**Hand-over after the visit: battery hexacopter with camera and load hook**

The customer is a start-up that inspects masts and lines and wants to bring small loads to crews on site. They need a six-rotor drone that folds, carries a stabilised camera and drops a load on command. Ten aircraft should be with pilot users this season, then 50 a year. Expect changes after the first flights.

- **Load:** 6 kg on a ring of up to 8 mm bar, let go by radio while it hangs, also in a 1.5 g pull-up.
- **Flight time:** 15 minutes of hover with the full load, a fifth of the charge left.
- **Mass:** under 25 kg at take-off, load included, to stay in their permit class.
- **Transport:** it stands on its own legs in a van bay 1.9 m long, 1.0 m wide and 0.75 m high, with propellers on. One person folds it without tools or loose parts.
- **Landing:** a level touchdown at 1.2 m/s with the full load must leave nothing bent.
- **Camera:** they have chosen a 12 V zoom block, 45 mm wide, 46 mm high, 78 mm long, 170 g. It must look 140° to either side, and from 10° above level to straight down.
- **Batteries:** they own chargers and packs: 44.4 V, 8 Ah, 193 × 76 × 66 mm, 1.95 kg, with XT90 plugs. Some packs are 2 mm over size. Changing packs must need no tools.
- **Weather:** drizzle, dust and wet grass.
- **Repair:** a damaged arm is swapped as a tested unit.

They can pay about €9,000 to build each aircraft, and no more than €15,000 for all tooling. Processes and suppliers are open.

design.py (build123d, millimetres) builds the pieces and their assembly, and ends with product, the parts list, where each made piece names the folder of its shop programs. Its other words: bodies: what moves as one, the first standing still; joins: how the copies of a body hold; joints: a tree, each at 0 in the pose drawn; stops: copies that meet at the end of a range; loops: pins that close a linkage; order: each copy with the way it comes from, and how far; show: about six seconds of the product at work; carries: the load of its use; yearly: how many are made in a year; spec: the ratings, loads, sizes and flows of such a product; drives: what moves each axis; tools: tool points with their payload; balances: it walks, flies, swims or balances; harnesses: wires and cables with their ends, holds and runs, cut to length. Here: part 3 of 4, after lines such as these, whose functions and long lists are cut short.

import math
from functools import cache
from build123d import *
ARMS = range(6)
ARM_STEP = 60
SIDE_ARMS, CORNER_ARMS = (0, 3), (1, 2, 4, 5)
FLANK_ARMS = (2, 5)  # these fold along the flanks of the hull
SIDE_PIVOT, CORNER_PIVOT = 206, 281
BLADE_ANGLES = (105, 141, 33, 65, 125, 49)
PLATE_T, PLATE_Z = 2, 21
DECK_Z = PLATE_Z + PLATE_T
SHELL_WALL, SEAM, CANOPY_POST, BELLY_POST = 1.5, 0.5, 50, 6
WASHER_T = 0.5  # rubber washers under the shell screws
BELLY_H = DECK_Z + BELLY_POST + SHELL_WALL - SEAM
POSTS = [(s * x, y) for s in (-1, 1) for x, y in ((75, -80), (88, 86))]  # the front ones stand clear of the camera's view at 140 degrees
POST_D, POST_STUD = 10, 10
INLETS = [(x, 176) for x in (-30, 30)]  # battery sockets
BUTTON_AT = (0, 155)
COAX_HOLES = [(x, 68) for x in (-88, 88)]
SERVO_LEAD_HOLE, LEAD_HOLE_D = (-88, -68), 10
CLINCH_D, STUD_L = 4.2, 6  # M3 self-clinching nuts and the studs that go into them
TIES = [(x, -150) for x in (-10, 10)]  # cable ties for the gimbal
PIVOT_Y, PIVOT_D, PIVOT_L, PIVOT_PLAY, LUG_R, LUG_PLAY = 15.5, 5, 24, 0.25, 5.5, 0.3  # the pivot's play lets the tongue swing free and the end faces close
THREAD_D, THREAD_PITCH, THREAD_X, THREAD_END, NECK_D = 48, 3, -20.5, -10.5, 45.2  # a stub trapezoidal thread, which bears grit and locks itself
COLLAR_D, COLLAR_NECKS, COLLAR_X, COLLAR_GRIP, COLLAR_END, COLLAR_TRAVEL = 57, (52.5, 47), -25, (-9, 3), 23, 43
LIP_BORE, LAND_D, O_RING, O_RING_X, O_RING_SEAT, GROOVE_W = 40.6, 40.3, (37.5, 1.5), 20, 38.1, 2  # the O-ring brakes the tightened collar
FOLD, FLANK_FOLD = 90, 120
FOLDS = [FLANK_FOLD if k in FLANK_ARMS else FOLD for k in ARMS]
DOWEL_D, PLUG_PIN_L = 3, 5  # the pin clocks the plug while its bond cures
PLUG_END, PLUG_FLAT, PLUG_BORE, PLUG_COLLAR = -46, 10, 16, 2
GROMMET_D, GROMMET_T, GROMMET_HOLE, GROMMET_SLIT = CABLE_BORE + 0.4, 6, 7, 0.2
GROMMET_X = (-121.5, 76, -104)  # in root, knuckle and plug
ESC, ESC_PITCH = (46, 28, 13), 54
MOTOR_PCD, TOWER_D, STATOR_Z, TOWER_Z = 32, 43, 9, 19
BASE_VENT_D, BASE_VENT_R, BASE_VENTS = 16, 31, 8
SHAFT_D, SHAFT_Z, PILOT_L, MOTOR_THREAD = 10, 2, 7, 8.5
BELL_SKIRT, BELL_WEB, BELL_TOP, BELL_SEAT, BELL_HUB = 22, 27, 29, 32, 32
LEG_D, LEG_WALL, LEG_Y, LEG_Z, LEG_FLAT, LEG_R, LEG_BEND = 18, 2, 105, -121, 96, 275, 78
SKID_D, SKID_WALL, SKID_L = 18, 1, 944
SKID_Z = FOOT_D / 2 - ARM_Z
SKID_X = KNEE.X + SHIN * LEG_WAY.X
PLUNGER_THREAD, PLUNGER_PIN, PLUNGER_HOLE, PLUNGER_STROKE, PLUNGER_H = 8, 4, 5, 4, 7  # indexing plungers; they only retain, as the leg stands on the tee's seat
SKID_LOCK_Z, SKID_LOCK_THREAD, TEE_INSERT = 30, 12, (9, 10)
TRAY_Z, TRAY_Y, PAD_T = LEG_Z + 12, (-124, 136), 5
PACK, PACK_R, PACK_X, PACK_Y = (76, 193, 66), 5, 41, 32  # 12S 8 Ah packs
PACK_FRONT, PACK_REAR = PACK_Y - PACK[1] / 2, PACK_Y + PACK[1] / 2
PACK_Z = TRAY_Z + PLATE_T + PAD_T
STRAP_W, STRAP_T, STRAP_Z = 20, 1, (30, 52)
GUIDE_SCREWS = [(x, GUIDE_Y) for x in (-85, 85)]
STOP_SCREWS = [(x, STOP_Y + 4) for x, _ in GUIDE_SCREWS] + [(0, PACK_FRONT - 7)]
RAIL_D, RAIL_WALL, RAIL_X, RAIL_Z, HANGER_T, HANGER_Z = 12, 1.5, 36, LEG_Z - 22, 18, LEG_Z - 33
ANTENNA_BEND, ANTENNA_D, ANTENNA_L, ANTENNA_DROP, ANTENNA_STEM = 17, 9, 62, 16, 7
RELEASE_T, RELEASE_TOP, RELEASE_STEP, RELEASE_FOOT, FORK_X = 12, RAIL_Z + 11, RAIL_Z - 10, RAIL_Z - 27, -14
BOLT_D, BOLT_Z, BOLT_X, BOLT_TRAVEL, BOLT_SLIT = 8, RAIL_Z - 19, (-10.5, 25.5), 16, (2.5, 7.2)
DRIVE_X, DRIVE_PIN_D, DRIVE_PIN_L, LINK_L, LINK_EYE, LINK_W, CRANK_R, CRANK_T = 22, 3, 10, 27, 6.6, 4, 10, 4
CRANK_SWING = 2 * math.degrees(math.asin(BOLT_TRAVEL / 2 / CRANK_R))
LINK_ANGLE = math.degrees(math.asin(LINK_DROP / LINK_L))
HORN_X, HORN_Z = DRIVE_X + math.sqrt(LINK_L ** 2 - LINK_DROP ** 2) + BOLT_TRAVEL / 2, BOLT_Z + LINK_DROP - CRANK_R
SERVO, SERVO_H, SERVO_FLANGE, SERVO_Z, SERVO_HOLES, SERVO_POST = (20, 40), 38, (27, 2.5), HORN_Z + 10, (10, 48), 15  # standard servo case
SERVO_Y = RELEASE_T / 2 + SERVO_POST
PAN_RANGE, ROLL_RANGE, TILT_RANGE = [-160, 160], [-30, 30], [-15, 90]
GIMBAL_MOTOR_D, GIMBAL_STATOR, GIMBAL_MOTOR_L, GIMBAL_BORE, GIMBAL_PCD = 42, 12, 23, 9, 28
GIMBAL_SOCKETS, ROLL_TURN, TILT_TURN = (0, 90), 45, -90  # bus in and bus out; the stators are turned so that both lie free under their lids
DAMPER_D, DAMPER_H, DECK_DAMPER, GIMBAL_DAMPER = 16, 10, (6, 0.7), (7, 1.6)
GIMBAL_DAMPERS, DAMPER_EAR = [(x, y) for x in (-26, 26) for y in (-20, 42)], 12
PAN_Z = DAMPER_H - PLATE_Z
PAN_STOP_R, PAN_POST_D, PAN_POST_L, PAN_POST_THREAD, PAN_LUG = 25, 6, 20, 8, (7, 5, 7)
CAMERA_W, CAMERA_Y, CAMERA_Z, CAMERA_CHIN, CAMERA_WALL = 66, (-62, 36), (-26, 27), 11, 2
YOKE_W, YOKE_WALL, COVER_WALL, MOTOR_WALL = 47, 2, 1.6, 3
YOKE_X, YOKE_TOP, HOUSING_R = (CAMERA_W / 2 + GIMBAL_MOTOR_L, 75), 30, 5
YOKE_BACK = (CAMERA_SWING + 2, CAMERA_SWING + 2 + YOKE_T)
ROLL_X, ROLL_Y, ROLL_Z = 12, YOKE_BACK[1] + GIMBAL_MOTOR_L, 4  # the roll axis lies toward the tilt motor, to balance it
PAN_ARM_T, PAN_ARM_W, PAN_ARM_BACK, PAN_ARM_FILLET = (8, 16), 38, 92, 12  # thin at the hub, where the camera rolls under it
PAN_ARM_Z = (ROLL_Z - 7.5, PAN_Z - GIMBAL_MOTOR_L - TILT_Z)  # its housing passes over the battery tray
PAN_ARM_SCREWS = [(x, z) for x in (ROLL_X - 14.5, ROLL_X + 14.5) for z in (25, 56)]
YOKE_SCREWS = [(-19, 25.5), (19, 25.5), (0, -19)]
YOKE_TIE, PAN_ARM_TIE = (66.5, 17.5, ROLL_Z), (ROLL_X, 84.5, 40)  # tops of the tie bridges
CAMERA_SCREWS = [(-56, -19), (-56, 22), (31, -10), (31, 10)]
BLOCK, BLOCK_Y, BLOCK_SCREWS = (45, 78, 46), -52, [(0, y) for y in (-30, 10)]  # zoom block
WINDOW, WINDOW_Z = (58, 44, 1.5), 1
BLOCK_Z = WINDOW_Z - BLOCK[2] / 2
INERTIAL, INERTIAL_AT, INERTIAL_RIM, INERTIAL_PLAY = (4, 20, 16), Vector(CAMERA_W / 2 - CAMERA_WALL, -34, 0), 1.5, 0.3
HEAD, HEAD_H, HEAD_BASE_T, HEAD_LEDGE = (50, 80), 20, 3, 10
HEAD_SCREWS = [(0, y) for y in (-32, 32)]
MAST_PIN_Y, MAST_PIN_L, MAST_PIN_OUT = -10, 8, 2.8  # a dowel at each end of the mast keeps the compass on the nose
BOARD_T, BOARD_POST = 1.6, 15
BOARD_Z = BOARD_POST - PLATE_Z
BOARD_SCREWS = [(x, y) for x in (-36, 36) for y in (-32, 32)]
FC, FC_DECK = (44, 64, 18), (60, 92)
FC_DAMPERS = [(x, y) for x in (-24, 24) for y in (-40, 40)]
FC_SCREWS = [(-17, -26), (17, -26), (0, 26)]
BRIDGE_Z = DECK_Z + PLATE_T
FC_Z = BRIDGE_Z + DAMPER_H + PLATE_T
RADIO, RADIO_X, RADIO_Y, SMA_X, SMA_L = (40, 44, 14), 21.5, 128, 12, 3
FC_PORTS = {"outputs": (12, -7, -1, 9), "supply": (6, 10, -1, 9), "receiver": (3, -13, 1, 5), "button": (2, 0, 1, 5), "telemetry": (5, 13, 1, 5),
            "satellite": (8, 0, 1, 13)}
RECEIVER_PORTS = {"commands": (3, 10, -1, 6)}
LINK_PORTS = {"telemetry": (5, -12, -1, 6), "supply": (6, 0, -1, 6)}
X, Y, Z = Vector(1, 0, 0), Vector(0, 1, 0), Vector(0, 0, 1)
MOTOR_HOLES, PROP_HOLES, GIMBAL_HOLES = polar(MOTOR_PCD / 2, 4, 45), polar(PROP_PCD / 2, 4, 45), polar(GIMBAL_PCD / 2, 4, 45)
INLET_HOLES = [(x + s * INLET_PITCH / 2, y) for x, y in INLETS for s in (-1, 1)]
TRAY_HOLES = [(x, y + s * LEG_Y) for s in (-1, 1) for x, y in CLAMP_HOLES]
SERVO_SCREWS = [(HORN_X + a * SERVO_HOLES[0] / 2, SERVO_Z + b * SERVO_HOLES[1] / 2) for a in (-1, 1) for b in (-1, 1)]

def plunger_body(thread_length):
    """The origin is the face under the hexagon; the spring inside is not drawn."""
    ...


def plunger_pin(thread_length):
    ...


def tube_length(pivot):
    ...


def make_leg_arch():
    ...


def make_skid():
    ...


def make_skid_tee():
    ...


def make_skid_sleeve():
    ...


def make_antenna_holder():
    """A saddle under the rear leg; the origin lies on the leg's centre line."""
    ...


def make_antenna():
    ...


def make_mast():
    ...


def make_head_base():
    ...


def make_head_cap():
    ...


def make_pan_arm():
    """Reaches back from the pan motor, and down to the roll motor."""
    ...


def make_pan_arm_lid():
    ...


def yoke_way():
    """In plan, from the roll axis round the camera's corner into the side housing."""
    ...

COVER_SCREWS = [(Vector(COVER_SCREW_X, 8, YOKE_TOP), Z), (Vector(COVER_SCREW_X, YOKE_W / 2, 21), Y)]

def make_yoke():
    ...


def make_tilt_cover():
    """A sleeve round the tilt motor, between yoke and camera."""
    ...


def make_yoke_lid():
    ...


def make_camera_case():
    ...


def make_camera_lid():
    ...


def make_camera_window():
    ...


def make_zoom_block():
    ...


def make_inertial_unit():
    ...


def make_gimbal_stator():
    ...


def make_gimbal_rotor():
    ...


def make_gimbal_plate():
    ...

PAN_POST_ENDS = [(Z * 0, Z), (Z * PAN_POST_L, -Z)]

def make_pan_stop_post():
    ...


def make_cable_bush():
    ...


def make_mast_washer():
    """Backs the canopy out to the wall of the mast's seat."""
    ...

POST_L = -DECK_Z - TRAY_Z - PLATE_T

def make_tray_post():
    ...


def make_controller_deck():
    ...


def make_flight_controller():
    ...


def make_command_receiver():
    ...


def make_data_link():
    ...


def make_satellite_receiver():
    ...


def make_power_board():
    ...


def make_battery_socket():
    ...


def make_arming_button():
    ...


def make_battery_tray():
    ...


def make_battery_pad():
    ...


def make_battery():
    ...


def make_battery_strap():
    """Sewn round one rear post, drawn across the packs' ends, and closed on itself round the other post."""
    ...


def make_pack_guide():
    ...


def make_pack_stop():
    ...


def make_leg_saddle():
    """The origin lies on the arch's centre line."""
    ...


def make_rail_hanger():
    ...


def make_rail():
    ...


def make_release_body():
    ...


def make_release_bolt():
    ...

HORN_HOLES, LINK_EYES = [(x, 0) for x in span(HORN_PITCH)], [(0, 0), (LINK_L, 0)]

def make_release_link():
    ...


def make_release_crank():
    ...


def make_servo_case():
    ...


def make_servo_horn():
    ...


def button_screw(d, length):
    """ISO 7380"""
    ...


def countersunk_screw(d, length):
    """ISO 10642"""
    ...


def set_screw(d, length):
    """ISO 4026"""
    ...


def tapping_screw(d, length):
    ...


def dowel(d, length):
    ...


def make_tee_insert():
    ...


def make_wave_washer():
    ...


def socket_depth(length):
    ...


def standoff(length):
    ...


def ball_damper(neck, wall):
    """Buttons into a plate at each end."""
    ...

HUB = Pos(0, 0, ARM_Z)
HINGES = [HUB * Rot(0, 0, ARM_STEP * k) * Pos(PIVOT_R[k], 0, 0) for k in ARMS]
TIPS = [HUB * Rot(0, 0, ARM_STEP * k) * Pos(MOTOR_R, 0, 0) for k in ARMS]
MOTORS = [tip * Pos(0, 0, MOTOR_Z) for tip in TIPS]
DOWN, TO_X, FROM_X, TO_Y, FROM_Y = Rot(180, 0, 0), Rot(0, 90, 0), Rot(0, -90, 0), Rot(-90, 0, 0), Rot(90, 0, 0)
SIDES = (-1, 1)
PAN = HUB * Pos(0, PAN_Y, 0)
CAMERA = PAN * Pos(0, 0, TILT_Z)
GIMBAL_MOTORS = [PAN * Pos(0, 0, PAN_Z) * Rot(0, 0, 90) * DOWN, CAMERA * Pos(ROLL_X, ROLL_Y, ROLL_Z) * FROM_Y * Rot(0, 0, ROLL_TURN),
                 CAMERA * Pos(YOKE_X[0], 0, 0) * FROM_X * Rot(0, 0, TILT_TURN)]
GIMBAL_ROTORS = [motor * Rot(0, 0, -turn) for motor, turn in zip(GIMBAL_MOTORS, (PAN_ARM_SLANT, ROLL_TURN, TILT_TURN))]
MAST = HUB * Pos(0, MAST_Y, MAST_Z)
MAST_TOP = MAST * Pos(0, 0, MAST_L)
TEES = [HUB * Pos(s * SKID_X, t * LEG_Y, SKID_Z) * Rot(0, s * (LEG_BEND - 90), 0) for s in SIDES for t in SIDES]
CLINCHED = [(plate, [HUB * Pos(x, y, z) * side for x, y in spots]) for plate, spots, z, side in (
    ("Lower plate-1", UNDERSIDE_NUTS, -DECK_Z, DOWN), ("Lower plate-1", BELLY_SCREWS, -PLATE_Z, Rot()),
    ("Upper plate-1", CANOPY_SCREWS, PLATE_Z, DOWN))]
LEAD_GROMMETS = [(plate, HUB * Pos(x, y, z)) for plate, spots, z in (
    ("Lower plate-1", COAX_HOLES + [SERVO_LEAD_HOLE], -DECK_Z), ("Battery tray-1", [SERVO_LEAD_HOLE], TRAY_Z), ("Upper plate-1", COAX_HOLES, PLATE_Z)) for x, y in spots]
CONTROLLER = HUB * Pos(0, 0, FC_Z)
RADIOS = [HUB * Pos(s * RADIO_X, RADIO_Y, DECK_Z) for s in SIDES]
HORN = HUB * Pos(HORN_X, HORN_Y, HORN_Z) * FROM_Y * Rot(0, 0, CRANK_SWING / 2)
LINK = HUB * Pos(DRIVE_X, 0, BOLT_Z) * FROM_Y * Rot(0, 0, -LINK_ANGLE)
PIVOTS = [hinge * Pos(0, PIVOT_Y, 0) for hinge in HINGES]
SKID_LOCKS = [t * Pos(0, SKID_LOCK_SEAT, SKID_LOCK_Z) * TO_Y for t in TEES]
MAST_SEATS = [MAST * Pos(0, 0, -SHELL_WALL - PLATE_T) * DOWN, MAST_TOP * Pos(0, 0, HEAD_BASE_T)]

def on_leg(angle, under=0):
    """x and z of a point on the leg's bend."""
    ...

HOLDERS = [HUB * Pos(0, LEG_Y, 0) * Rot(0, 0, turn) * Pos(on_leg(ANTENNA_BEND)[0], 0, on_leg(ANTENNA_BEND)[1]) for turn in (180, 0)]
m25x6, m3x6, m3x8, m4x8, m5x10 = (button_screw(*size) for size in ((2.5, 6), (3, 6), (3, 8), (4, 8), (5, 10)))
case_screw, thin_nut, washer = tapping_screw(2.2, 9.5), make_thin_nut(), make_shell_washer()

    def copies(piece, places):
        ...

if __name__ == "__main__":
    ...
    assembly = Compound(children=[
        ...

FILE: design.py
        MAST * make_mast(),  # Mast-1
        MAST * Pos(0, 0, -SHELL_WALL) * DOWN * make_mast_washer(),  # Mast washer-1
        *copies(dowel(DOWEL_D, MAST_PIN_L), [MAST * Pos(0, MAST_PIN_Y, -MAST_PIN_OUT), MAST_TOP * Pos(0, MAST_PIN_Y, MAST_PIN_OUT) * DOWN]),  # Mast pin
        *copies(make_wave_washer(), MAST_SEATS),  # Mast wave washer
        *copies(thin_nut, [seat * Pos(0, 0, WASHER_T) for seat in MAST_SEATS]),  # Mast nut
        MAST_TOP * make_head_base(),  # Head base-1
        MAST_TOP * Pos(0, 0, HEAD_BASE_T) * make_head_cap(),  # Head cap-1
        MAST_TOP * Pos(0, 0, HEAD_BASE_T + HEAD_LEDGE) * make_satellite_receiver(),  # Satellite receiver-1
        *copies(case_screw, [MAST_TOP * Pos(x, y, 0) * DOWN for x, y in HEAD_SCREWS]),  # Head screw
        HUB * Pos(0, 0, BOARD_Z) * make_power_board(),  # Power board-1
        *copies(standoff(BOARD_POST), [HUB * Pos(x, y, -PLATE_Z) for x, y in BOARD_SCREWS]),  # Board standoff
        *copies(m3x6, [HUB * Pos(x, y, BOARD_Z + BOARD_T) for x, y in BOARD_SCREWS]),  # Board screw
        *copies(make_battery_socket(), [HUB * Pos(x, y, -PLATE_Z) for x, y in INLETS]),  # Battery socket
        *copies(m3x6, [HUB * Pos(x, y, 2 - PLATE_Z) for x, y in INLET_HOLES]),  # Socket screw
        HUB * Pos(*BUTTON_AT, -DECK_Z) * make_arming_button(),  # Arming button-1
        HUB * Pos(*BUTTON_AT, -PLATE_Z) * thin_nut,  # Button nut-1
        *copies(ball_damper(*DECK_DAMPER), [HUB * Pos(x, y, BRIDGE_Z) for x, y in FC_DAMPERS]),  # Deck damper
        HUB * Pos(0, 0, FC_Z - PLATE_T) * make_controller_deck(),  # Controller deck-1
        *copies(m25x6, [CONTROLLER * Pos(x, y, -PLATE_T) * DOWN for x, y in FC_SCREWS]),  # Deck screw
        CONTROLLER * make_flight_controller(),  # Flight controller-1
        RADIOS[0] * make_command_receiver(),  # Command receiver-1
        RADIOS[1] * make_data_link(),  # Data link-1
        *copies(make_tray_post(), [HUB * Pos(x, y, TRAY_Z + PLATE_T) for x, y in POSTS]),  # Tray post
        HUB * Pos(0, 0, TRAY_Z) * make_battery_tray(),  # Battery tray-1
        *copies(m5x10, [HUB * Pos(x, y, TRAY_Z) * DOWN for x, y in POSTS]),  # Tray screw
        *copies(make_battery_pad(), [HUB * Pos(s * PACK_X, PACK_Y, PACK_Z - PAD_T) for s in SIDES]),  # Battery pad
        *copies(make_battery(), [HUB * Pos(s * PACK_X, PACK_Y, PACK_Z) for s in SIDES]),  # Battery
        HUB * Pos(0, 0, TRAY_Z + PLATE_T) * make_pack_stop(),  # Pack stop-1
        HUB * Pos(0, 0, TRAY_Z + PLATE_T) * make_pack_guide(),  # Pack guide-1
        *copies(tapping_screw(2.9, 13), [HUB * Pos(x, y, TRAY_Z) * DOWN for x, y in STOP_SCREWS + GUIDE_SCREWS]),  # Hoop screw
        *copies(make_battery_strap(), [HUB * Pos(0, 0, PACK_Z + z) for z in STRAP_Z]),  # Battery strap
        *copies(make_leg_saddle(), [HUB * Pos(0, s * LEG_Y, LEG_Z) for s in SIDES]),  # Leg saddle
        *copies(make_leg_arch(), [HUB * Pos(0, s * LEG_Y, 0) for s in SIDES]),  # Leg arch
        *copies(make_rail_hanger(), [HUB * Pos(t * RAIL_X, s * LEG_Y, 0) for s in SIDES for t in SIDES]),  # Rail hanger
        *copies(button_screw(4, 20), [HUB * Pos(x, y, TRAY_Z + PLATE_T) for x, y in TRAY_HOLES]),  # Clamp screw
        *copies(make_rail(), [HUB * Pos(s * RAIL_X, 0, RAIL_Z) for s in SIDES]),  # Rail
        *copies(set_screw(4, 4), [HUB * Pos(t * RAIL_X, s * LEG_Y, RAIL_Z - RAIL_D / 2 - 4) * DOWN for s in SIDES for t in SIDES]),  # Rail set screw
        *copies(make_skid(), [HUB * Pos(s * SKID_X, 0, SKID_Z) for s in SIDES]),  # Skid
        *copies(make_skid_tee(), TEES),  # Skid tee
        *copies(make_tee_insert(), SKID_LOCKS),  # Tee insert
        *copies(plunger_body(SKID_LOCK_THREAD), SKID_LOCKS),  # Skid lock body
        *copies(plunger_pin(SKID_LOCK_THREAD), SKID_LOCKS),  # Skid lock pin
        *copies(make_skid_sleeve(), [HUB * Pos(s * SKID_X, 0, SKID_Z) * end * Pos(0, 0, SKID_L / 2) for s in SIDES for end in (FROM_Y, TO_Y)]),  # Skid sleeve
        *copies(make_antenna_holder(), HOLDERS),  # Antenna holder
        *copies(make_antenna(), [h * Pos(0, 0, -ANTENNA_DROP) for h in HOLDERS]),  # Antenna
        HUB * make_release_body(),  # Release body-1
        *copies(set_screw(4, 4), [HUB * Pos(-RAIL_X, 0, RAIL_Z) * side * Pos(0, 0, RAIL_D / 2 + 4) for side in (FROM_X, DOWN)]),  # Release set screw
        HUB * Pos(0, 0, BOLT_Z) * make_release_bolt(),  # Release bolt-1
        *copies(dowel(DRIVE_PIN_D, DRIVE_PIN_L), [LINK * Pos(0, 0, -3.4), HORN * Pos(0, CRANK_R, 0.2)]),  # Drive pin
        LINK * Pos(0, 0, -PLATE_T / 2) * make_release_link(),  # Release link-1
        *copies(standoff(SERVO_POST), [HUB * Pos(x, RELEASE_T / 2, z) * TO_Y for x, z in SERVO_SCREWS]),  # Servo standoff
        HUB * make_servo_case(),  # Servo case-1
        *copies(m3x6, [HUB * Pos(x, SERVO_Y + SERVO_FLANGE[1], z) * TO_Y for x, z in SERVO_SCREWS]),  # Servo screw
        HORN * make_servo_horn(),  # Servo horn-1
        HORN * make_release_crank(),  # Release crank-1
        *copies(countersunk_screw(3, 8), [HORN * Pos(x, y, CRANK_T) for x, y in HORN_HOLES]),  # Crank screw
        *copies(ball_damper(*GIMBAL_DAMPER), [PAN * Pos(x, y, -PLATE_Z) for x, y in GIMBAL_DAMPERS]),  # Gimbal damper
        PAN * Pos(0, 0, PAN_Z) * make_gimbal_plate(),  # Gimbal plate-1
        PAN * Pos(0, PAN_STOP_R, PAN_Z - PAN_POST_L) * make_pan_stop_post(),  # Pan stop post-1
        PAN * Pos(0, PAN_STOP_R, PAN_Z + PLATE_T) * m3x8,  # Pan stop screw-1
        PAN * Pos(0, 0, PAN_Z + PLATE_T) * make_cable_bush(),  # Cable bush-1
        *copies(make_gimbal_stator(), GIMBAL_MOTORS),  # Gimbal stator
        *copies(make_gimbal_rotor(), GIMBAL_ROTORS),  # Gimbal rotor
        *copies(m25x6, [m * Pos(x, y, -t) * DOWN for m, t in zip(GIMBAL_MOTORS, (PLATE_T, MOTOR_WALL, MOTOR_WALL)) for x, y in GIMBAL_HOLES]),  # Gimbal stator screw
        *copies(m25x6, [r * Pos(x, y, GIMBAL_MOTOR_L + MOTOR_WALL) for r in GIMBAL_ROTORS for x, y in GIMBAL_HOLES]),  # Gimbal rotor screw
        CAMERA * make_pan_arm(),  # Pan arm-1
        CAMERA * make_pan_arm_lid(),  # Pan arm lid-1
        *copies(case_screw, [CAMERA * Pos(x, PAN_ARM_BACK + YOKE_WALL, z) * TO_Y for x, z in PAN_ARM_SCREWS]),  # Pan arm screw
        CAMERA * make_yoke(),  # Yoke-1
        CAMERA * make_yoke_lid(),  # Yoke lid-1
        CAMERA * make_tilt_cover(),  # Tilt cover-1
        *copies(case_screw, [CAMERA * Plane(at, z_dir=out).location for at, out in COVER_SCREWS]),  # Tilt cover screw
        *copies(case_screw, [CAMERA * Pos(YOKE_X[1] + YOKE_WALL, y, z) * TO_X for y, z in YOKE_SCREWS]),  # Yoke screw
        CAMERA * make_camera_case(),  # Camera case-1
        CAMERA * make_camera_lid(),  # Camera lid-1
        *copies(case_screw, [CAMERA * Pos(-CAMERA_W / 2, y, z) * FROM_X for y, z in CAMERA_SCREWS]),  # Camera screw
        CAMERA * Pos(0, CAMERA_Y[0], WINDOW_Z) * make_camera_window(),  # Camera window-1
        CAMERA * make_zoom_block(),  # Zoom block-1
        CAMERA * Pos(INERTIAL_AT) * make_inertial_unit(),  # Inertial unit-1
        *copies(m25x6, [CAMERA * Pos(x, y, BLOCK_Z - 2) * DOWN for x, y in BLOCK_SCREWS]),  # Block screw
    ])


# The product's description

def at(place, x=0, y=0, z=0):
    return list((place * Pos(x, y, z)).position)


def way(place, x=0, y=0, z=0):
    return list((place * Pos(x, y, z)).position - place.position)


def some(name, count, group=0):
    """The names of one group of copies."""
    return [f"{name}-{group * count + i + 1}" for i in range(count)]

def put(names, source=None, travel=30):
    step = {"put": [names] if isinstance(names, str) else names}
    return step | {"from": list(source), "travel": travel} if source is not None else step


def thread(d, start, end, male=False):
    return {"male": male, "d": d, "pitch": {2.5: 0.45, 3: 0.5, 4: 0.7, 5: 0.8, 8: 1.25, 12: 1}[d], "from": list(start), "to": list(end)}


def stud_and_socket(length):
    return [thread(3, (0, 0, 0), (0, 0, -STUD_L), True), thread(3, (0, 0, length), (0, 0, length - socket_depth(length)))]


def bought(what, finish, material, grams, threads=()):
    return {"bought": what, "finish": finish, "material": material, "grams": grams} | ({"threads": list(threads)} if threads else {})


AL6061, AL7075, STAINLESS = "aluminium 6061-T6", "aluminium 7075-T6", "stainless steel 303"
BLACK, GRAPHITE, NYLON = "#232326 anodised", "#303036 anodised", "#2a2a2d plastic"
MADE = [
    (AL7075, BLACK, ["Lower plate", "Upper plate", "Battery tray", "Gimbal plate", "Controller deck", "Motor plate", "Propeller plate", "Release crank",
                     "Hatch bridge", "Mast washer", "Root", "Flank root", "Knuckle", "Skid", "Leg arch"]),
    (AL6061, BLACK, ["Plate spacer", "Hub web", "Tray post", "Tube plug", "Mast", "Leg saddle", "Rail hanger", "Rail", "Release body"]),
    (AL6061, GRAPHITE, ["Collar"]),
    (STAINLESS, "stainless steel", ["Release bolt"]),
    ("phosphor bronze", "bronze", ["Pivot bush", "Release link"]),
    ("ASA", "#2e2e36 plastic", ["Canopy", "Belly cover"]),
    ("PA6", NYLON, ["Pod bowl", "Pod cowl"]),
    ("PA12", NYLON, ["Head base", "Head cap", "Skid tee", "Antenna holder", "Pan arm", "Pan arm lid", "Yoke", "Yoke lid", "Camera case", "Camera lid",
                     "Tilt cover", "Pack stop", "Pack guide"]),
    ("rubber EPDM", "black rubber", ["Grommet", "Root sleeve"]),
    ("FR4", "green plastic", ["Power board"]),
    ("foam", "black foam", ["Battery pad"])]
STANDARD = {
    "ISO7380 M2.5x6": ["Gimbal stator screw", "Gimbal rotor screw", "Block screw", "Deck screw"],
    "CLINCH M3": ["Clinch nut"],  # the hardened stainless grade, as 7075 sheet needs
    "ISO7380 M3x6": ["Pod post screw", "Controller screw", "Canopy screw", "Belly screw", "Board screw", "Socket screw", "Servo screw"],
    "ISO7380 M3x8": ["Plug screw", "Web screw", "Pan stop screw"], "ISO7380 M3x12": ["Motor plate screw"],
    "ISO7380 M4x8": ["Lower root screw", "Upper root screw"], "ISO7380 M4x10": ["Bridge screw"], "ISO7380 M4x20": ["Clamp screw"],
    "ISO7380 M5x10": ["Tray screw"], "ISO7380 M5x12": ["Spacer screw"], "ISO4762 M3x18": ["Propeller screw"], "ISO4762 M4x6": ["Knuckle screw"],
    "ISO10642 M3x8": ["Crank screw"], "ISO10642 M4x12": ["Motor screw"], "ISO4026 M4x4": ["Rail set screw", "Release set screw"],
    "TAPPING 2.2x9.5": ["Pod screw", "Head screw", "Pan arm screw", "Yoke screw", "Camera screw", "Tilt cover screw"], "TAPPING 2.9x13": ["Hoop screw"],
    "ISO4035 M12x1": ["Button nut"], "INSERT M8x10": ["Tee insert"]}
LIFT_MOTOR = "balanced outrunner motor 8010, 87 x 32, with preloaded bearings, 100 rpm/V, 50 V 27 A peak"
GIMBAL_MOTOR = "hollow-shaft gimbal servo motor 4108 with encoder and CAN driver, 12 V 0.12 N m"
SKID_LOCK = f"spring-loaded indexing plunger M8x{SKID_LOCK_THREAD}, pin 4, stroke 4"
RELEASE_SERVO = "standard servo 40 x 20 with disc horn, 12 V 2 N m"
pieces = {name: {"folder": name.lower().replace(" ", "_"), "material": material, "finish": finish} for material, finish, names in MADE for name in names}
pieces |= {name: {"bought": size} for size, names in STANDARD.items() for name in names}
pieces |= {
    "Pivot pin": bought(f"hardened stainless dowel pin {PIVOT_D}x{PIVOT_L}, ISO 8734", "stainless steel", "stainless steel 420", 3.6),
    "Pivot wave washer": {"bought": "DIN137 M5", "finish": "stainless steel", "material": "stainless spring steel 301"},
    "Skid lock body": bought(SKID_LOCK, "blackened steel", STAINLESS, 6, [thread(PLUNGER_THREAD, (0, 0, 0), (0, 0, -SKID_LOCK_THREAD), True)]),
    "Skid lock pin": bought(SKID_LOCK, "black plastic", STAINLESS, 4),
    **{f"{name} tube": bought(f"roll-wrapped carbon tube 40 x 36 x {tube_length(pivot)}, high modulus 200 GPa, glass inner ply, supplied cut and drilled", "#29292d plastic",
                              "carbon fibre", round(0.37 * tube_length(pivot))) for name, pivot in (("Side", SIDE_PIVOT), ("Corner", CORNER_PIVOT))},
    **{f"{name} seal": bought("self-adhesive EPDM sponge strip, T section 4 x 2.7", "black foam", "foam", 0.5) for name in ("Nose", "Tail", "Front", "Rear")},
    "Collar ring": {"bought": "ORING {}x{}".format(*O_RING), "material": "rubber EPDM"},
    "Drive pin": bought(f"hardened stainless dowel pin 3x{DRIVE_PIN_L}, ISO 8734", "stainless steel", "stainless steel 420", 0.6),
    "Plug pin": {"bought": f"ISO2338 3x{PLUG_PIN_L}", "finish": "stainless steel", "material": "stainless steel 316"},
    "Propeller lock washer": bought("ribbed lock washer M3", "blackened steel", "spring steel", 0.06),
    # Nothing on the mast is magnetic.
    "Mast pin": {"bought": f"ISO2338 3x{MAST_PIN_L}", "finish": "stainless steel", "material": "stainless steel 316"},
    "Mast wave washer": {"bought": "DIN137 M12", "finish": "stainless steel", "material": "stainless steel 316"},
    "Mast nut": {"bought": "ISO4035 M12x1", "finish": "aluminium", "material": AL6061},
    "Plate grommet": bought("rubber grommet for a 10 mm hole in 2 mm sheet", "black rubber", "rubber EPDM", 0.4),
    **{f"{name} standoff": bought(f"hexagon standoff M3x{length}, male-female", BLACK, AL6061, round(length / 14, 1), stud_and_socket(length))
       for name, length in (("Canopy", CANOPY_POST), ("Belly", BELLY_POST), ("Board", BOARD_POST), ("Servo", SERVO_POST))},
    **{f"{name} damper": bought(f"hollow silicone damping ball 16 x 10, 20 Shore A, {rate} N/mm", "black rubber", "silicone", grams)
       for name, rate, grams in (("Deck", 0.3, 0.7), ("Gimbal", 1.4, 1.2))},
    **{f"{name} washer": bought("rubber sealing washer 3x7x0.5", "black rubber", "rubber EPDM", 0.02) for name in ("Canopy", "Belly")},
    "Speed controller": bought("potted brushless speed controller 12S 50 V 40 A, opto-isolated input, solder tabs", "black plastic", "epoxy", 36),
    "Stator": bought(LIFT_MOTOR, BLACK, AL6061, 170, [thread(4, (x, y, 0), (x, y, MOTOR_THREAD)) for x, y in MOTOR_HOLES]),
    "Bell": bought(LIFT_MOTOR, GRAPHITE, AL6061, 105, [thread(3, (x, y, BELL_SEAT), (x, y, BELL_SKIRT)) for x, y in PROP_HOLES]),
    "Propeller CCW": bought("carbon propeller 29x9.5, anticlockwise", "#47474d plastic", "carbon fibre", 100),
    "Propeller CW": bought("carbon propeller 29x9.5, clockwise", "#47474d plastic", "carbon fibre", 100),
    "Nose lamp": bought("self-adhesive silicone LED strip 6 mm, 12 V 1 W, with lead", "white plastic", "silicone", 2),
    "Satellite receiver": bought("GNSS and compass module with patch antenna and lead, 5 V", "green plastic", "FR4", 18),
    "Flight controller": bought("cased flight controller with inertial unit and barometer, 5 V 3 W", "dark grey plastic", "ABS", 55,
                                [thread(2.5, (x, y, 0), (x, y, 5)) for x, y in FC_SCREWS]),
    "Command receiver": bought("cased command receiver, SBUS, 5 V 0.5 W", "dark grey plastic", "ABS", 22),
    "Data link": bought("cased video and telemetry radio, 12 V 6 W", "aluminium", AL6061, 42),
    "Antenna": bought("rod dipole antenna with coax lead", "black plastic", "ABS", 8),
    "Battery socket": bought("XT90 panel socket, 500 V 45 A, 90 A peak", "yellow plastic", "PA6", 12),
    "Arming button": bought("sealed push button M12x1, momentary, 24 V 1 A", "stainless steel", "stainless steel 304", 9, [thread(12, (0, 0, 0), (0, 0, 11), True)]),
    "Battery": bought("lithium polymer pack 12S 44.4 V 8 Ah 15C with protection board, thermistor and XT90-S lead", "#26262a plastic", "lithium polymer", 1950),
    "Battery strap": bought("hook-and-loop strap 20 mm", "black fabric", "fabric", 6),
    "Skid sleeve": bought("skid end sleeve for 18 mm tube", "black rubber", "rubber EPDM", 20),
    "Servo case": bought(RELEASE_SERVO, "black plastic", "PA6", 56),
    "Servo horn": bought(RELEASE_SERVO, "aluminium", AL6061, 4, [thread(3, (x, y, 0), (x, y, -3)) for x, y in HORN_HOLES]),
    "Gimbal stator": bought(GIMBAL_MOTOR, BLACK, AL6061, 55, [thread(2.5, (x, y, 0), (x, y, 5)) for x, y in GIMBAL_HOLES]),
    "Gimbal rotor": bought(GIMBAL_MOTOR, BLACK, AL6061, 35, [thread(2.5, (x, y, GIMBAL_MOTOR_L), (x, y, GIMBAL_MOTOR_L - 5)) for x, y in GIMBAL_HOLES]),
    "Pan stop post": bought(f"round standoff M3x{PAN_POST_L}, {PAN_POST_D} across, female-female", BLACK, AL6061, 1.2,
                            [thread(3, end, end + inward * PAN_POST_THREAD) for end, inward in PAN_POST_ENDS]),
    "Inertial unit": bought("potted gyroscope and accelerometer module with CAN lead, 12 V 0.3 W", "black plastic", "epoxy", 3),
    "Cable bush": bought("flanged cable bush for a 12 mm hole", "black plastic", "PA6", 0.3),
    "Camera window": bought("coated glass 58 x 44 x 1.5", "#8e8e8c plastic", "glass", 10),
    "Zoom block": bought("10x zoom camera block with VISCA serial control, 12 V 3 W", "dark grey paint", "steel", 170,
                         [thread(2.5, (x, y, BLOCK_Z), (x, y, BLOCK_Z + 5)) for x, y in BLOCK_SCREWS])}
pieces["Tray post"]["threads"] = [thread(5, (0, 0, POST_L), (0, 0, POST_L + POST_STUD), True)]
pieces["Plate spacer"]["threads"] = [thread(5, (0, 0, s * PLATE_Z), (0, 0, s * (PLATE_Z - POST_STUD))) for s in SIDES]
for name in ("Canopy screw", "Propeller screw", "Block screw", "Camera screw", "Pan arm screw", "Yoke screw"):
    pieces[name]["finish"] = "blackened steel"
pieces["Tilt cover screw"]["finish"] = "stainless steel"

HULL_SEALS = ["Nose seal-1", "Tail seal-1", *some("Front seal", 2), *some("Rear seal", 2)]
bodies = {
    "frame": ["Lower plate-1"],
    "pan arm": ["Gimbal rotor-1", "Pan arm-1", "Pan arm lid-1", "Gimbal stator-2", *some("Pan arm screw", 4),
                *some("Gimbal rotor screw", 4), *some("Gimbal stator screw", 4, 1)],
    "yoke": ["Gimbal rotor-2", "Yoke-1", "Yoke lid-1", "Tilt cover-1", "Gimbal stator-3", *some("Yoke screw", 3), *some("Tilt cover screw", 2),
             *some("Gimbal rotor screw", 4, 1), *some("Gimbal stator screw", 4, 2)],
    "camera": ["Gimbal rotor-3", "Camera case-1", "Camera lid-1", "Camera window-1", "Zoom block-1", *some("Camera screw", 4), *some("Block screw", 2),
               *some("Gimbal rotor screw", 4, 2), "Inertial unit-1"],
    "crank": ["Servo horn-1", "Release crank-1", "Drive pin-2", *some("Crank screw", 2)],
    "link": ["Release link-1"],
    "bolt": ["Release bolt-1", "Drive pin-1"]}
GIMBAL_AXES = [("pan", "frame", "pan arm", Z, PAN_RANGE), ("roll", "pan arm", "yoke", Y, ROLL_RANGE), ("tilt", "yoke", "camera", X, TILT_RANGE)]
joints = [
    *[{"name": name, "type": "hinge", "on": on, "moves": moves, "at": at(motor, z=GIMBAL_STATOR), "axis": list(axis), "range": ends}
      for motor, (name, on, moves, axis, ends) in zip(GIMBAL_MOTORS, GIMBAL_AXES)],
    {"name": "release", "type": "hinge", "on": "frame", "moves": "crank", "at": at(HORN, z=-7), "axis": list(Y), "range": [0, CRANK_SWING]},
    {"name": "link", "type": "hinge", "on": "crank", "moves": "link", "at": at(LINK, LINK_L), "axis": list(Y)},
    {"name": "bolt", "type": "slide", "on": "frame", "moves": "bolt", "at": at(LINK), "axis": list(X), "range": [0, BOLT_TRAVEL]}]
stops = [{"joint": "bolt", "at": end, "between": ["Drive pin-1", "Release body-1"]} for end in (0, BOLT_TRAVEL)]
drives = [{"joint": name, "by": [f"Gimbal stator-{n}", f"Gimbal rotor-{n}"], "rated": 0.12, "peak": 0.25, "speed": 300} for n, (name, *_) in enumerate(GIMBAL_AXES, 1)]
drives.append({"joint": "release", "by": ["Servo case-1", "Servo horn-1"], "rated": 0.7, "peak": 2, "speed": 300})
# Screws and studs that stay shut in metal go in with threadlocker, which is not listed as a join
# The release's bolt and pins, the pivots, and the collars' threads and O-rings go together with silicone grease.
joins = [
    *[[f"Clinch nut-{n}", plate, "press"] for n, plate in enumerate((plate for plate, places in CLINCHED for _ in places), 1)],
    *[[f"Plate grommet-{n}", plate, "snap"] for n, (plate, _) in enumerate(LEAD_GROMMETS, 1)],
    ["Nose lamp-1", "Canopy-1", "glue"], ["Satellite receiver-1", "Head base-1", "glue"], ["Inertial unit-1", "Camera case-1", "glue"],
    ["Command receiver-1", "Upper plate-1", "glue"], ["Data link-1", "Upper plate-1", "glue"], ["Camera window-1", "Camera case-1", "glue"],
    ["Drive pin-1", "Release bolt-1", "press"], ["Drive pin-2", "Release crank-1", "press"], ["Cable bush-1", "Gimbal plate-1", "glue"],
    *[[pin, "Mast-1", "press"] for pin in some("Mast pin", 2)], *[[seal, "Belly cover-1", "glue"] for seal in HULL_SEALS],
    *[[damper, plate, "snap"] for damper in some("Deck damper", 4) for plate in ("Hatch bridge-1", "Controller deck-1")],
    *[[damper, plate, "snap"] for damper in some("Gimbal damper", 4) for plate in ("Lower plate-1", "Gimbal plate-1")],
    *[[strap, post, "tie"] for strap in some("Battery strap", 2) for post in ("Tray post-2", "Tray post-4")]]

# The skids stay on for folding; they pull off for shipping.
skid_steps = []
for i, (s, side) in enumerate(zip(SIDES, ("left", "right"))):
    n, skid, off = i + 1, f"{side} skid", way(TEES[2 * i], z=-1)
    tees, inserts, locks, pins, sleeves = (some(name, 2, i) for name in ("Skid tee", "Tee insert", "Skid lock body", "Skid lock pin", "Skid sleeve"))
    bodies[skid], pulled = [f"Skid-{n}", *tees, *inserts, *locks, *sleeves], {}
    joints.append({"name": skid, "type": "slide", "on": "frame", "moves": skid, "at": at(TEES[2 * i], z=SKID_LOCK_Z), "axis": off, "range": [0, 400],
                   "comes_out": True, "lifted": True, "after": pulled, "holds_by": [pins[0], "Leg arch-1"]})
    stops.append({"joint": skid, "at": 0, "between": [tees[0], "Leg arch-1"]})
    for j, (tee, insert, sleeve) in enumerate(zip(tees, inserts, sleeves), 2 * i):
        plunger = f"skid lock {j + 1}"
        bodies[plunger], pulled[plunger] = [f"Skid lock pin-{j + 1}"], PLUNGER_STROKE
        joints.append({"name": plunger, "type": "slide", "on": skid, "moves": plunger, "at": at(SKID_LOCKS[j]), "axis": way(SKID_LOCKS[j], z=1),
                       "range": [0, PLUNGER_STROKE], "holds_by": [f"Skid lock pin-{j + 1}", f"Skid lock body-{j + 1}"]})
        joins += [[tee, f"Skid-{n}", "glue"], [insert, tee, "press"], [sleeve, f"Skid-{n}", "press"]]
    joins += [[f"Battery pad-{n}", "Battery tray-1", "glue"], [f"Antenna holder-{n}", "Leg arch-2", "glue"], [f"Antenna-{n}", f"Antenna holder-{n}", "glue"]]
    skid_steps += [
        {"group": skid, "steps": [put(f"Skid-{n}"), put(tees[0], -Y, 400), put(tees[1], Y, 400), put(inserts, Y, 15),
                                  put(sleeves[0], -Y, 150), put(sleeves[1], Y, 150)]},
        put("@" + skid, off, 50), *[put([lock, pin], Y) for lock, pin in zip(locks, pins)],
        put(f"Antenna holder-{n}", way(HOLDERS[i] * Rot(0, ANTENNA_BEND, 0), z=-1)), put(f"Antenna-{n}", -Z)]

# The aircraft is folded standing on its skids: all arms swing level and the same way round the hull, each with its propeller turned along it.
# A corner arm is swung half way, then the others go home one by one against the way of the swing, and it follows last. The wave washers at the pivots keep them there.
# With the propellers then tucked in, it goes into a case of 0.91 by 1.72 m; without them, of 0.90 by 1.36 m.
STOWED = [(ARM_STEP * k - BLADE_ANGLES[k]) * (-1) ** k % 180 for k in ARMS]
TUCKED, HALF_FOLD = (-60, -60, 20) * 2, 45
UNDONE = 360 * COLLAR_TRAVEL / THREAD_PITCH  # the collar leaves the root's thread after four turns, and then runs freely back along the tube


def unlocked(k):
    return {f"lock {k + 1}": UNDONE, f"rotor {k + 1}": STOWED[k]}


def room_for(k):
    """What must move before arm k can go home: a side arm ahead of it folds, a corner arm gives way."""
    ahead = (k + 1) % len(ARMS)
    if ahead in SIDE_ARMS:
        return room_for(ahead) | {f"fold {ahead + 1}": FOLD} | unlocked(k)
    beyond = (ahead + 1) % len(ARMS)
    return {f"rotor {beyond + 1}": STOWED[beyond]} | unlocked(ahead) | {f"fold {ahead + 1}": HALF_FOLD} | unlocked(k)


arm_steps, propeller_steps = [], []
for k in ARMS:
    n, hinge = k + 1, HINGES[k]
    out, inward = way(hinge, 1), way(hinge, -1)
    tube = f"Side tube-{SIDE_ARMS.index(k) + 1}" if k in SIDE_ARMS else f"Corner tube-{CORNER_ARMS.index(k) + 1}"
    root = f"{'Flank root' if k in FLANK_ARMS else 'Root'}-{FOLDS[:n].count(FOLDS[k])}"
    prop = f"Propeller {'CW' if k % 2 else 'CCW'}-{k // 2 + 1}"
    bushes, grommets = some("Pivot bush", 2, k), [f"Grommet-{n + 6 * j}" for j in range(3)]
    bodies[f"arm {n}"] = [
        *[f"{name}-{n}" for name in ("Knuckle", "Knuckle screw", "Collar ring", "Tube plug", "Plug pin", "Plug screw", "Motor plate", "Speed controller",
                                     "Pod bowl", "Pod cowl", "Pod post screw", "Stator")],
        tube, *bushes, *grommets[1:], *some("Motor plate screw", 4, k), *some("Motor screw", 4, k), *some("Controller screw", 2, k), *some("Pod screw", 4, k)]
    bodies[f"collar {n}"] = [f"Collar-{n}"]
    bodies[f"rotor {n}"] = [f"Bell-{n}", f"Propeller plate-{n}", prop, *some("Propeller lock washer", 4, k), *some("Propeller screw", 4, k)]
    joints += [
        {"name": f"fold {n}", "type": "hinge", "on": "frame", "moves": f"arm {n}", "at": at(PIVOTS[k]), "axis": list(Z), "range": [0, FOLDS[k]],
         "after": room_for(k), "holds_by": [f"Pivot wave washer-{n}", bushes[1]]},
        {"name": f"lock {n}", "type": "screw", "on": f"arm {n}", "moves": f"collar {n}", "at": at(hinge, COLLAR_GRIP[1]), "axis": out, "pitch": THREAD_PITCH,
         "range": [0, UNDONE], "holds_by": [f"Collar ring-{n}", f"Collar-{n}"]},
        {"name": f"rotor {n}", "type": "hinge", "on": f"arm {n}", "moves": f"rotor {n}", "at": at(MOTORS[k], z=STATOR_Z), "axis": list(-Z if k % 2 else Z)}]
    stops += [*[{"joint": f"fold {n}", "at": end, "between": [f"Knuckle-{n}", root]} for end in (0, FOLDS[k])],
              {"joint": f"lock {n}", "at": UNDONE, "between": [f"Collar-{n}", f"Knuckle screw-{n}"]}]
    # The propeller takes 1.3 N m at 2240 rpm in loaded hover, and the motor's peak torque at 3170 rpm, where it lifts 69 N.
    drives.append({"joint": f"rotor {n}", "by": [f"Stator-{n}", f"Bell-{n}"], "rated": 1.6, "peak": 2.6, "speed": 3170 * 6})
    joins += [
        *[[held, root, "press"] for held in (f"Pivot pin-{n}", grommets[0], f"Root sleeve-{n}")], *[[held, f"Knuckle-{n}", "press"] for held in (*bushes, grommets[1])],
        [grommets[2], f"Tube plug-{n}", "press"], [tube, f"Knuckle-{n}", "glue"], [tube, f"Tube plug-{n}", "glue"], [f"Plug pin-{n}", f"Tube plug-{n}", "glue"]]
    arm_steps += [
        {"group": f"arm {n}", "steps": [
            put(f"Knuckle-{n}"), put(bushes[0], -Z, 25), put(bushes[1], Z, 25), put(grommets[1], out, 15), put(f"Collar ring-{n}", out, 70),
            put(root, inward, 60), put(f"Pivot wave washer-{n}", way(hinge, y=1), 15), put(f"Pivot pin-{n}", Z), put(grommets[0], inward),
            put(f"Root sleeve-{n}", inward, 80), {"put": [f"Collar-{n}"], "path": [way(hinge, 4 * THREAD_PITCH), way(hinge, 110)], "lead": THREAD_PITCH, "at": at(hinge)},
            put(tube, out, 65), put(f"Knuckle screw-{n}", -Z, 10),
            {"group": f"plug {n}", "steps": [put(f"Tube plug-{n}"), put(grommets[2], inward, 15)]}, put(f"@plug {n}", out, 40), put(f"Plug pin-{n}", Z, 10),
            put(f"Motor plate-{n}", Z, 15), put(some("Motor plate screw", 4, k), Z, 15), put(f"Pod cowl-{n}", Z), put([f"Stator-{n}", f"Bell-{n}"], Z),
            put(some("Motor screw", 4, k), -Z, 15), put(f"Speed controller-{n}", -Z), put(some("Controller screw", 2, k), -Z, 15),
            put(f"Pod bowl-{n}", -Z), put(some("Pod screw", 4, k), -Z), put(f"Plug screw-{n}", -Z, 12), put(f"Pod post screw-{n}", -Z, 45)]},
        put(f"@arm {n}", Z, 60), put(some("Lower root screw", 4, k), -Z, 20)]
    propeller_steps += [put(prop, Z), put(f"Propeller plate-{n}", Z), put(some("Propeller lock washer", 4, k), Z), put(some("Propeller screw", 4, k), Z)]

order = [
    put("Lower plate-1"), put(some("Clinch nut", 8), -Z, 5), put(some("Clinch nut", 4, 2), Z, 5), put(some("Plate grommet", 3), Z, 8),
    put(some("Tray post", 4), -Z), put(some("Plate spacer", 4), Z), put("Arming button-1", -Z), put("Button nut-1", Z),
    put(some("Board standoff", 4), Z), put(some("Belly standoff", 4), -Z), put(some("Gimbal damper", 4), Z, 8),
    put(some("Battery socket", 2), Z), put(some("Socket screw", 4), Z),
    put(some("Hub web", 6), Z), put(some("Web screw", 12), -Z, 12), put("Power board-1", Z, 40), put(some("Board screw", 4), Z),
    put("Belly cover-1", -Z, 110), put(some("Belly washer", 4), -Z), put(some("Belly screw", 4), -Z),
    {"group": "pan motor", "steps": [put(["Gimbal stator-1", "Gimbal rotor-1"]), put("Gimbal plate-1", Z), put(some("Gimbal stator screw", 4), Z),
                                     put("Cable bush-1", Z, 10), put("Pan stop post-1", -Z), put("Pan stop screw-1", Z)]},
    put("@pan motor", Z, 40),
    put("Pan arm-1", -Z), put(some("Gimbal rotor screw", 4), -Z), put(["Gimbal stator-2", "Gimbal rotor-2"], -Y), put(some("Gimbal stator screw", 4, 1), Y),
    {"group": "yoke", "steps": [put("Yoke-1"), put(["Gimbal stator-3", "Gimbal rotor-3"], -X), put(some("Gimbal stator screw", 4, 2), X),
                                put("Tilt cover-1", -X), put("Tilt cover screw-1", Z, 15), put("Tilt cover screw-2", Y, 15)]},
    put("@yoke", -Y), put(some("Gimbal rotor screw", 4, 1), -Y),
    put("Camera case-1", -X), put(some("Gimbal rotor screw", 4, 2), -X, 70), put("Inertial unit-1", -X, 70),
    put("Zoom block-1", -X, 60), put(some("Block screw", 2), -Z, 10),
    put("Camera window-1", -Y), put("Camera lid-1", -X), put(some("Camera screw", 4), -X), put("Yoke lid-1", X), put(some("Yoke screw", 3), X),
    put("Pan arm lid-1", Y), put(some("Pan arm screw", 4), Y),
    *arm_steps,
    {"group": "upper plate", "steps": [put("Upper plate-1"), put(some("Clinch nut", 4, 3), -Z, 5), put(some("Plate grommet", 2, 2), Z, 8)]},
    put("@upper plate", Z), put(some("Upper root screw", 20), Z), put(some("Web screw", 12, 1), Z), put(some("Canopy standoff", 4), Z), put(HULL_SEALS, Z),
    {"group": "release", "steps": [
        put("Release body-1"), put(some("Servo standoff", 4), Y, 10),
        put("Release link-1", -X, 70) | {"turn": {"at": at(LINK), "axis": list(Y), "angle": -LINK_ANGLE}}, put("Release bolt-1", -X, 45), put("Drive pin-1", -Y),
        {"group": "servo", "steps": [put(["Servo case-1", "Servo horn-1"]), {"group": "crank", "steps": [put("Release crank-1"), put("Drive pin-2", -Y)]},
                                     put("@crank", -Y), put(some("Crank screw", 2), -Y)]},
        put("@servo", Y, 40), put(some("Servo screw", 4), Y, 40)]},
    {"group": "gear", "steps": [
        put("Battery tray-1"), put("Plate grommet-4", Z, 8),
        put(some("Leg saddle", 2), -Z), put(some("Leg arch", 2), -Z), put(some("Rail hanger", 4), -Z), put(some("Clamp screw", 8), Z),
        put(some("Battery pad", 2), Z), put(["Pack stop-1", "Pack guide-1"], Z), put(some("Hoop screw", 5), -Z, 15),
        put("@release", -Z), put(some("Rail", 2), Y, 260), put(some("Rail set screw", 4), -Z, 10), put("Release set screw-1", -X, 10),
        put("Release set screw-2", -Z, 10)]},
    put("@gear", -Z, 90), put(some("Tray screw", 4), -Z), *skid_steps,
    {"group": "bridge", "steps": [
        put("Hatch bridge-1"), put(some("Deck damper", 4), Z, 8),
        {"group": "controller", "steps": [put("Controller deck-1"), put("Flight controller-1", Z), put(some("Deck screw", 3), -Z)]}, put("@controller", Z, 8)]},
    put("Command receiver-1", Z), put("Data link-1", Z), put("@bridge", Z), put(some("Spacer screw", 4), Z), put(some("Bridge screw", 4), Z),
    {"group": "canopy", "steps": [
        put("Canopy-1"), put("Nose lamp-1", Z - Y), {"group": "mast", "steps": [put("Mast-1"), put("Mast pin-1", -Z, 20), put("Mast pin-2", Z, 20)]}, put("@mast", Z),
        put("Mast washer-1", -Z, 100), put("Mast wave washer-1", -Z, 100), put("Mast nut-1", -Z, 100), put("Head base-1", Z), put("Mast wave washer-2", Z),
        put("Mast nut-2", Z), put("Satellite receiver-1", Z), put("Head cap-1", Z), put(some("Head screw", 2), -Z, 15)]},
    put("@canopy", Z, 100), put(some("Canopy washer", 4), Z), put(some("Canopy screw", 4), Z),
    put(some("Battery", 2), Y, 300), {"put": some("Battery strap", 2), "in_place": "threaded"}, *propeller_steps]

# Supply rails and what hangs on them:
# VBAT  44.4 V (50.4 V full) from two 12S packs in parallel, charged alike: 50 A in loaded hover, 68 A at the motors' rated torque, 144 A at their peak.
#       Each pack has its own XT90, AWG8 pair (Battery harnesses) and 60 A fuse ahead of the shunt, and so carries 25, 34 and for seconds 72 A.
#       Behind each fuse a MOSFET switch joins the pack to VBAT. Both close, softly, when the throttle signals start and the packs are within 0.5 V,
#       and open only when the signals have ended. Converters U1 and U2 draw ahead of the switches, through a diode from each pack.
#       Six speed controllers (8.3 A, 11.3 A rated, 24 A peak), each behind a 25 A fuse, so that a fault in one arm stops that rotor only:
#       Arm harnesses, with their throttle signals; each drives its motor through its Phases harness.
# +12V  2.5 A from converter U2, in four branches with a 1.1 A resettable fuse each, which holds 0.7 A on a hot board.
#       GIMBAL: pan motor 0.2 A (Pan harness), roll and tilt motors 0.2 A each (Camera harness) and inertial unit 0.03 A (Inertial harness), on the controller's CAN bus.
#       CAM: zoom block 0.25 A, whose video and serial control go to the data link (Camera and Link supply harnesses); nose lamp 0.1 A through Q1 (Lamp harness).
#       SERVO: release servo 0.3 A, 1 A stalled (Servo harness). LINK: data link 0.5 A (Link supply harness).
# +5V   1.5 A from converter U1, behind a resettable fuse. Flight controller 0.8 A (Controller supply harness), which feeds the command and satellite receivers.
# The arming button (Button harness) has the flight controller enable or cut all six throttle outputs; pulling both battery plugs cuts every rail.
# Solder cups get adhesive-lined shrink sleeves, and the controllers' solder tabs are sealed with silicone, neither drawn

def hub(x, y, z):
    return at(HUB, x, y, z)


def on_board(ref, **more):
    return {"board": "Power board-1", "ref": f"J{ref}", **more}


def terminal(copy, by, point, out, row=X, **more):
    return {"on": copy, "by": by, "at": point, "out": list(out), "row": list(row), **more}


def port(copy, place, size, socket):
    pins, x, face, z = socket
    return terminal(copy, f"JST GH {pins}", at(place, x, face * size[1] / 2, z), Y * face, keyed="labelled on the case")


def on_controller(name):
    return port("Flight controller-1", CONTROLLER, FC, FC_PORTS[name])


def on_gimbal_motor(i, socket=0, **more):
    place = GIMBAL_MOTORS[i] * Rot(0, 0, GIMBAL_SOCKETS[socket])
    return terminal(f"Gimbal stator-{i + 1}", "JST GH 4", at(place, GIMBAL_PCD / 2), way(place, z=-1), way(place, y=1), keyed="both sockets are the same bus", **more)


def tape(copy, point, along):
    return {"by": "tape", "on": copy, "at": point, "along": list(along)}


def tie(copy, point, along):
    return {"tie": copy, "at": point, "along": list(along)}


def wires(a, b, gauge, nets, amps=0.02, first=1):
    """Pin for pin between two ends, from pin first of a; thin-wall wire, as JST GH contacts take 1.0 mm over the insulation at most."""
    def colour(net):
        return "black" if net in ("GND", "LAMP_RETURN") else "red" if net[0] == "+" or "BAT" in net else None
    kind = "PTFE" if gauge < 28 else "silicone"
    return [[net, f"{a}.{first + i}", f"{b}.{i + 1}", f"AWG{gauge} {kind} {colour(net) or ('white', 'yellow')[i % 2]}", amps if colour(net) else 0.02]
            for i, net in enumerate(nets)]


def lead(name, after, a, b, route, cores, holds=None, cover=None):
    """A harness with two ends."""
    run = {"via": ["a", *route, "b"]} | ({"cover": cover} if cover else {})
    return {"name": name, "after": after, "ends": {"a": a, "b": b}, "holds": holds or {}, "runs": [run], "cables" if isinstance(cores[0], dict) else "wires": cores}


CAN_NETS = ("+12V_GIMBAL", "CANH", "CANL", "GND")
CAMERA_NETS = ("GND", "ZOOM_TX", "ZOOM_RX", "VIDEO", "GND")
harnesses = []
for k in ARMS:
    n, hinge, tip = k + 1, HINGES[k], TIPS[k]
    esc, esc_z = f"Speed controller-{n}", PLUG_FLAT - ESC[2] / 2
    to_root, signal_to_root, in_tube = (27, 52, 418) if k in SIDE_ARMS else (75, 95, 343)
    # An arm is finished and tested on the bench with its plugs on. They pass the root's bore, and the slit grommet is pushed in behind them.
    begun, bonded, fitted, hung = f"Grommet-{n + 6}", f"@plug {n}", f"Controller screw-{2 * n}", f"Lower root screw-{4 * n}"
    harnesses += [
        {"name": f"Arm {n}", "after": begun,
         "ends": {"power": on_board(k + 3, after=hung),
                  "throttle": on_board(k + 11, after=hung, keyed="numbered, as is its socket"),
                  "esc": terminal(esc, "solder", at(tip, -ESC[0] / 2, 0, 2), way(tip, -1), way(tip, y=1), pitch=3.8, after=fitted)},
         "holds": {name: {"by": f"Grommet-{n + 6 * j}", "at": at(place, GROMMET_X[j] + GROMMET_T / 2), "along": way(place, 1), "after": step}
                   for j, (name, place, step) in enumerate((("root", hinge, f"Grommet-{n}"), ("knuckle", hinge, begun), ("plug", tip, bonded)))},
         "runs": [["power", to_root, "root", 224, "knuckle"], {"via": ["knuckle", in_tube, "plug"], "cover": "braid"}, ["plug", 85, "esc"],
                  {"via": ["throttle", signal_to_root, "root"], "cover": "twisted"}],
         "wires": [["GND", "power.1", "esc.2", "AWG14 silicone black", 11.3], [f"VBAT_ARM{n}", "power.2", "esc.3", "AWG14 silicone red", 11.3],
                   [f"PWM{n}", "throttle.1", "esc.4", "AWG26 PTFE white", 0.02], ["GND", "throttle.2", "esc.1", "AWG26 PTFE black", 0.02]]},
        lead(f"Phases {n}", fitted, terminal(esc, "solder", at(tip, 0, ESC[1] / 2, esc_z), way(tip, y=1), way(tip, 1), pitch=4),
             terminal(f"Stator-{n}", "lead", at(MOTORS[k], 0, BASE_VENT_R, STATOR_Z - 2.5), -Z, way(tip, 1), pitch=3), [28],
             [[phase, f"a.{i}", f"b.{i}", "AWG16 silicone black", 14] for i, phase in enumerate("UVW", 1)])]

CUP_Z, MOUTH_Z = 8 - PLATE_Z, -10 - PLATE_Z


def cup(socket, side):
    x, y = INLETS[socket - 1]
    return terminal(f"Battery socket-{socket}", "solder", hub(x + 5.5 * side, y, CUP_Z), Z)


PACK_AMPS = 34
for i, s in enumerate(SIDES):
    for name, net, side, ref, route, colour in (("plus", f"BAT{i + 1}", -s, 1, [142, hub(s * 24, 162, 8), hub(s * 25, 140, 1), hub(s * 7, 86, 19)], "red"),
                                                ("minus", "GND", s, 2, [150, hub(s * 35, 161, 9), hub(s * 34, 138, 3), hub(s * 18, 75, 19)], "black")):
        harnesses.append(lead(f"Battery {name} {i + 1}", "Board screw-4", cup(i + 1, side), on_board(ref + 8 * i), route,
                              [[net, "a.1", "b.1", f"AWG8 silicone {colour}", PACK_AMPS]], cover="braid"))

LEG_TIE = 7
for i, s in enumerate(SIDES):
    n, radio = i + 1, ("Command receiver-1", "Data link-1")[i]
    (leg_x, leg_z), (hole_x, hole_y), (post_x, post_y) = on_leg(LEG_TIE, LEG_D / 2 + 1), COAX_HOLES[i], POSTS[2 * i + 1]
    harnesses += [
        lead(f"Pack lead {n}", "Battery strap-2", terminal(f"Battery-{n}", "lead", hub(s * PACK_X, PACK_REAR, PACK_Z + 12), Y, X * -s, pitch=11),
             terminal(f"Battery socket-{n}", "XT90", hub(*INLETS[i], MOUTH_Z), -Z, X * -s, keyed="either pack fits either socket"), [72],
             [["GND", "a.1", "b.1", "AWG8 silicone black", PACK_AMPS], [f"BAT{n}", "a.2", "b.2", "AWG8 silicone red", PACK_AMPS]]),
        lead(f"Antenna lead {n}", "Lower root screw-24",
             terminal(radio, "SMA", at(RADIOS[i], s * SMA_X, -RADIO[1] / 2 - SMA_L, RADIO[2] / 2), -Y, fitted_in_place=True, after="Bridge screw-4"),
             terminal(f"Antenna-{n}", "lead", at(HOLDERS[i], -ANTENNA_STEM / 2, 0, 3.5 - ANTENNA_DROP), X * -s, Y, after=f"Antenna-{n}"),
             [106, hub(s * 66, hole_y - 4, 42), hub(hole_x, hole_y, DECK_Z), "spacer", 100, hub(hole_x, hole_y + 2, -BELLY_H),
              hub(s * 92, 76, -65), "post", 70, hub(s * 103, 90, LEG_Z + 3), "leg", 49],
             [{"kind": "coax RG178", "d": 1.8, "from": "a", "to": "b"}],
             {"spacer": tie(f"Plate spacer-{2 * n}", hub(post_x, post_y - POST_D / 2 - 1, 0), Z),
              "post": tie(f"Tray post-{2 * n}", hub(post_x + s * (POST_D / 2 + 1), post_y, -92), Z),
              "leg": tie("Leg arch-2", hub(s * leg_x, LEG_Y, leg_z), X.rotate(Axis.Y, LEG_TIE * s)) | {"after": f"Antenna-{n}"}})]


def through_roll(z):
    """The way through the roll motor's shaft and along the yoke's beam."""
    return [at(CAMERA, ROLL_X, ROLL_Y, z), at(CAMERA, ROLL_X, YOKE_BACK[1], z), *[at(CAMERA * Pos(yoke_way() @ t), z=z) for t in (0.25, 0.5, 0.7, 0.9)]]


LEAD_POST, BLOCK_IN, TUNNEL_Z = POSTS[0], "Block screw-2", PAN_ARM_Z[1] - PAN_ARM_T[0] / 2
harnesses += [
    lead("Servo", "Tray screw-4", on_board(25), terminal("Servo case-1", "lead", hub(HORN_X, SERVO_Y + 24, SERVO_Z + SERVO[1] / 2), Z, pitch=1.2),
         [115, hub(-76, -58, 0), hub(*SERVO_LEAD_HOLE, -DECK_Z), "post", 130, hub(*SERVO_LEAD_HOLE, TRAY_Z), hub(-62, -72, RAIL_Z + 10), "rail", 80, "tray", 85],
         wires("a", "b", 26, ("RELEASE", "+12V_SERVO", "GND"), 0.3),
         {"post": tie("Tray post-1", hub(LEAD_POST[0] - 4.6, LEAD_POST[1] + 4.3, -66), Z), "rail": tie("Rail-1", hub(-RAIL_X, -45, RAIL_Z + RAIL_D / 2 + 1.3), Y),
          "tray": tape("Battery tray-1", hub(0, 10, TRAY_Z - 1.3), (X + Y).normalized())}, "sleeve"),
    lead("Pan", "@pan motor", on_board(22), on_gimbal_motor(0),
         [77, "plate", 63, hub(3, -178, 4)], wires("a", "b", 28, CAN_NETS, 0.2), {"plate": tie("Lower plate-1", hub(*TIES[1], 1.3 - PLATE_Z), Y)}, "twisted"),
    # The zoom block is plugged while it is outside its case; the lead is drawn back through the open yoke as the block slides in, and then tied.
    {"name": "Camera", "after": "Gimbal rotor screw-12",
     "ends": {"board": on_board(23, fitted_in_place=True, after=BLOCK_IN), "roll": on_gimbal_motor(1, after=BLOCK_IN),
              "onward": on_gimbal_motor(1, 1, fitted_in_place=True, after=BLOCK_IN), "tilt": on_gimbal_motor(2, 1, after=BLOCK_IN),
              "zoom": terminal("Zoom block-1", "JST GH 6", at(CAMERA, BLOCK[0] / 2), X, Y, fitted_in_place=True)},
     "holds": {"plate": tie("Lower plate-1", hub(*TIES[0], 1.7 - PLATE_Z), Y) | {"after": BLOCK_IN},
               "arm": tie("Pan arm-1", at(CAMERA * Pos(PAN_ARM_TIE), y=1.7), Z) | {"after": BLOCK_IN},
               "yoke": tie("Yoke-1", at(CAMERA * Pos(YOKE_TIE), 1.7), Y) | {"after": BLOCK_IN}},
     "runs": [{"via": ["board", 77, "plate", 220, at(PAN, -12, 14, 8), at(PAN, z=PAN_Z + 6), at(CAMERA, z=PAN_ARM_Z[1]), at(CAMERA, 2, 12, TUNNEL_Z),
                       at(CAMERA, ROLL_X, ROLL_Y, TUNNEL_Z), "arm", 147, at(CAMERA, ROLL_X, ROLL_Y + 12, ROLL_Z + 9), *through_roll(ROLL_Z - 1.4),
                       "yoke", 55, at(CAMERA, YOKE_X[0]), "zoom"], "cover": "twisted"},
              ["arm", 34, "roll"], {"via": ["onward", 126, *through_roll(ROLL_Z + 1.4), "yoke"], "cover": "twisted"}, ["yoke", 28, "tilt"]],
     "wires": wires("board", "roll", 30, CAN_NETS, 0.4) + wires("onward", "tilt", 30, CAN_NETS, 0.2)
     + wires("board", "zoom", 30, ("+12V_CAM", *CAMERA_NETS), 0.25, first=5)},
    lead("Inertial", "Inertial unit-1", on_gimbal_motor(2),
         terminal("Inertial unit-1", "lead", at(CAMERA * Pos(INERTIAL_AT), 1 - INERTIAL[0], INERTIAL[1] / 2), Y, Z, pitch=1),
         [78, at(CAMERA, YOKE_TIE[0], -8), at(CAMERA, YOKE_X[0], -2.5), at(CAMERA, CAMERA_W / 2, -2.5)], wires("a", "b", 30, CAN_NETS, 0.03), cover="twisted"),
    lead("Controller supply", "Bridge screw-4", on_board(20), on_controller("supply"), [60],
         wires("a", "b", 26, ("+5V_FC", "+5V_FC", "ISENSE", "VSENSE", "GND", "GND"), 0.4)),

    lead("Controller outputs", "Bridge screw-4", on_board(21), on_controller("outputs"), [60],
         wires("a", "b", 28, (*[f"PWM{k + 1}" for k in ARMS], "GND", "RELEASE", "LAMP", "CANH", "CANL", "GND"))),
    lead("Link supply", "Bridge screw-4", on_board(26), port("Data link-1", RADIOS[1], RADIO, LINK_PORTS["supply"]), [96, hub(54, 52, 8), hub(27, 70, 26)],
         wires("a", "b", 26, ("+12V_LINK", *CAMERA_NETS), 0.5), cover="twisted"),
    lead("Telemetry", "Bridge screw-4", on_controller("telemetry"), port("Data link-1", RADIOS[1], RADIO, LINK_PORTS["telemetry"]), [75],
         wires("a", "b", 28, ("TX>RX", "RX>TX", "CTS>RTS", "RTS>CTS", "GND")), cover="twisted"),
    lead("Commands", "Bridge screw-4", on_controller("receiver"), port("Command receiver-1", RADIOS[0], RADIO, RECEIVER_PORTS["commands"]), [75],
         wires("a", "b", 28, ("+5V", "SBUS", "GND"), 0.1), cover="twisted"),
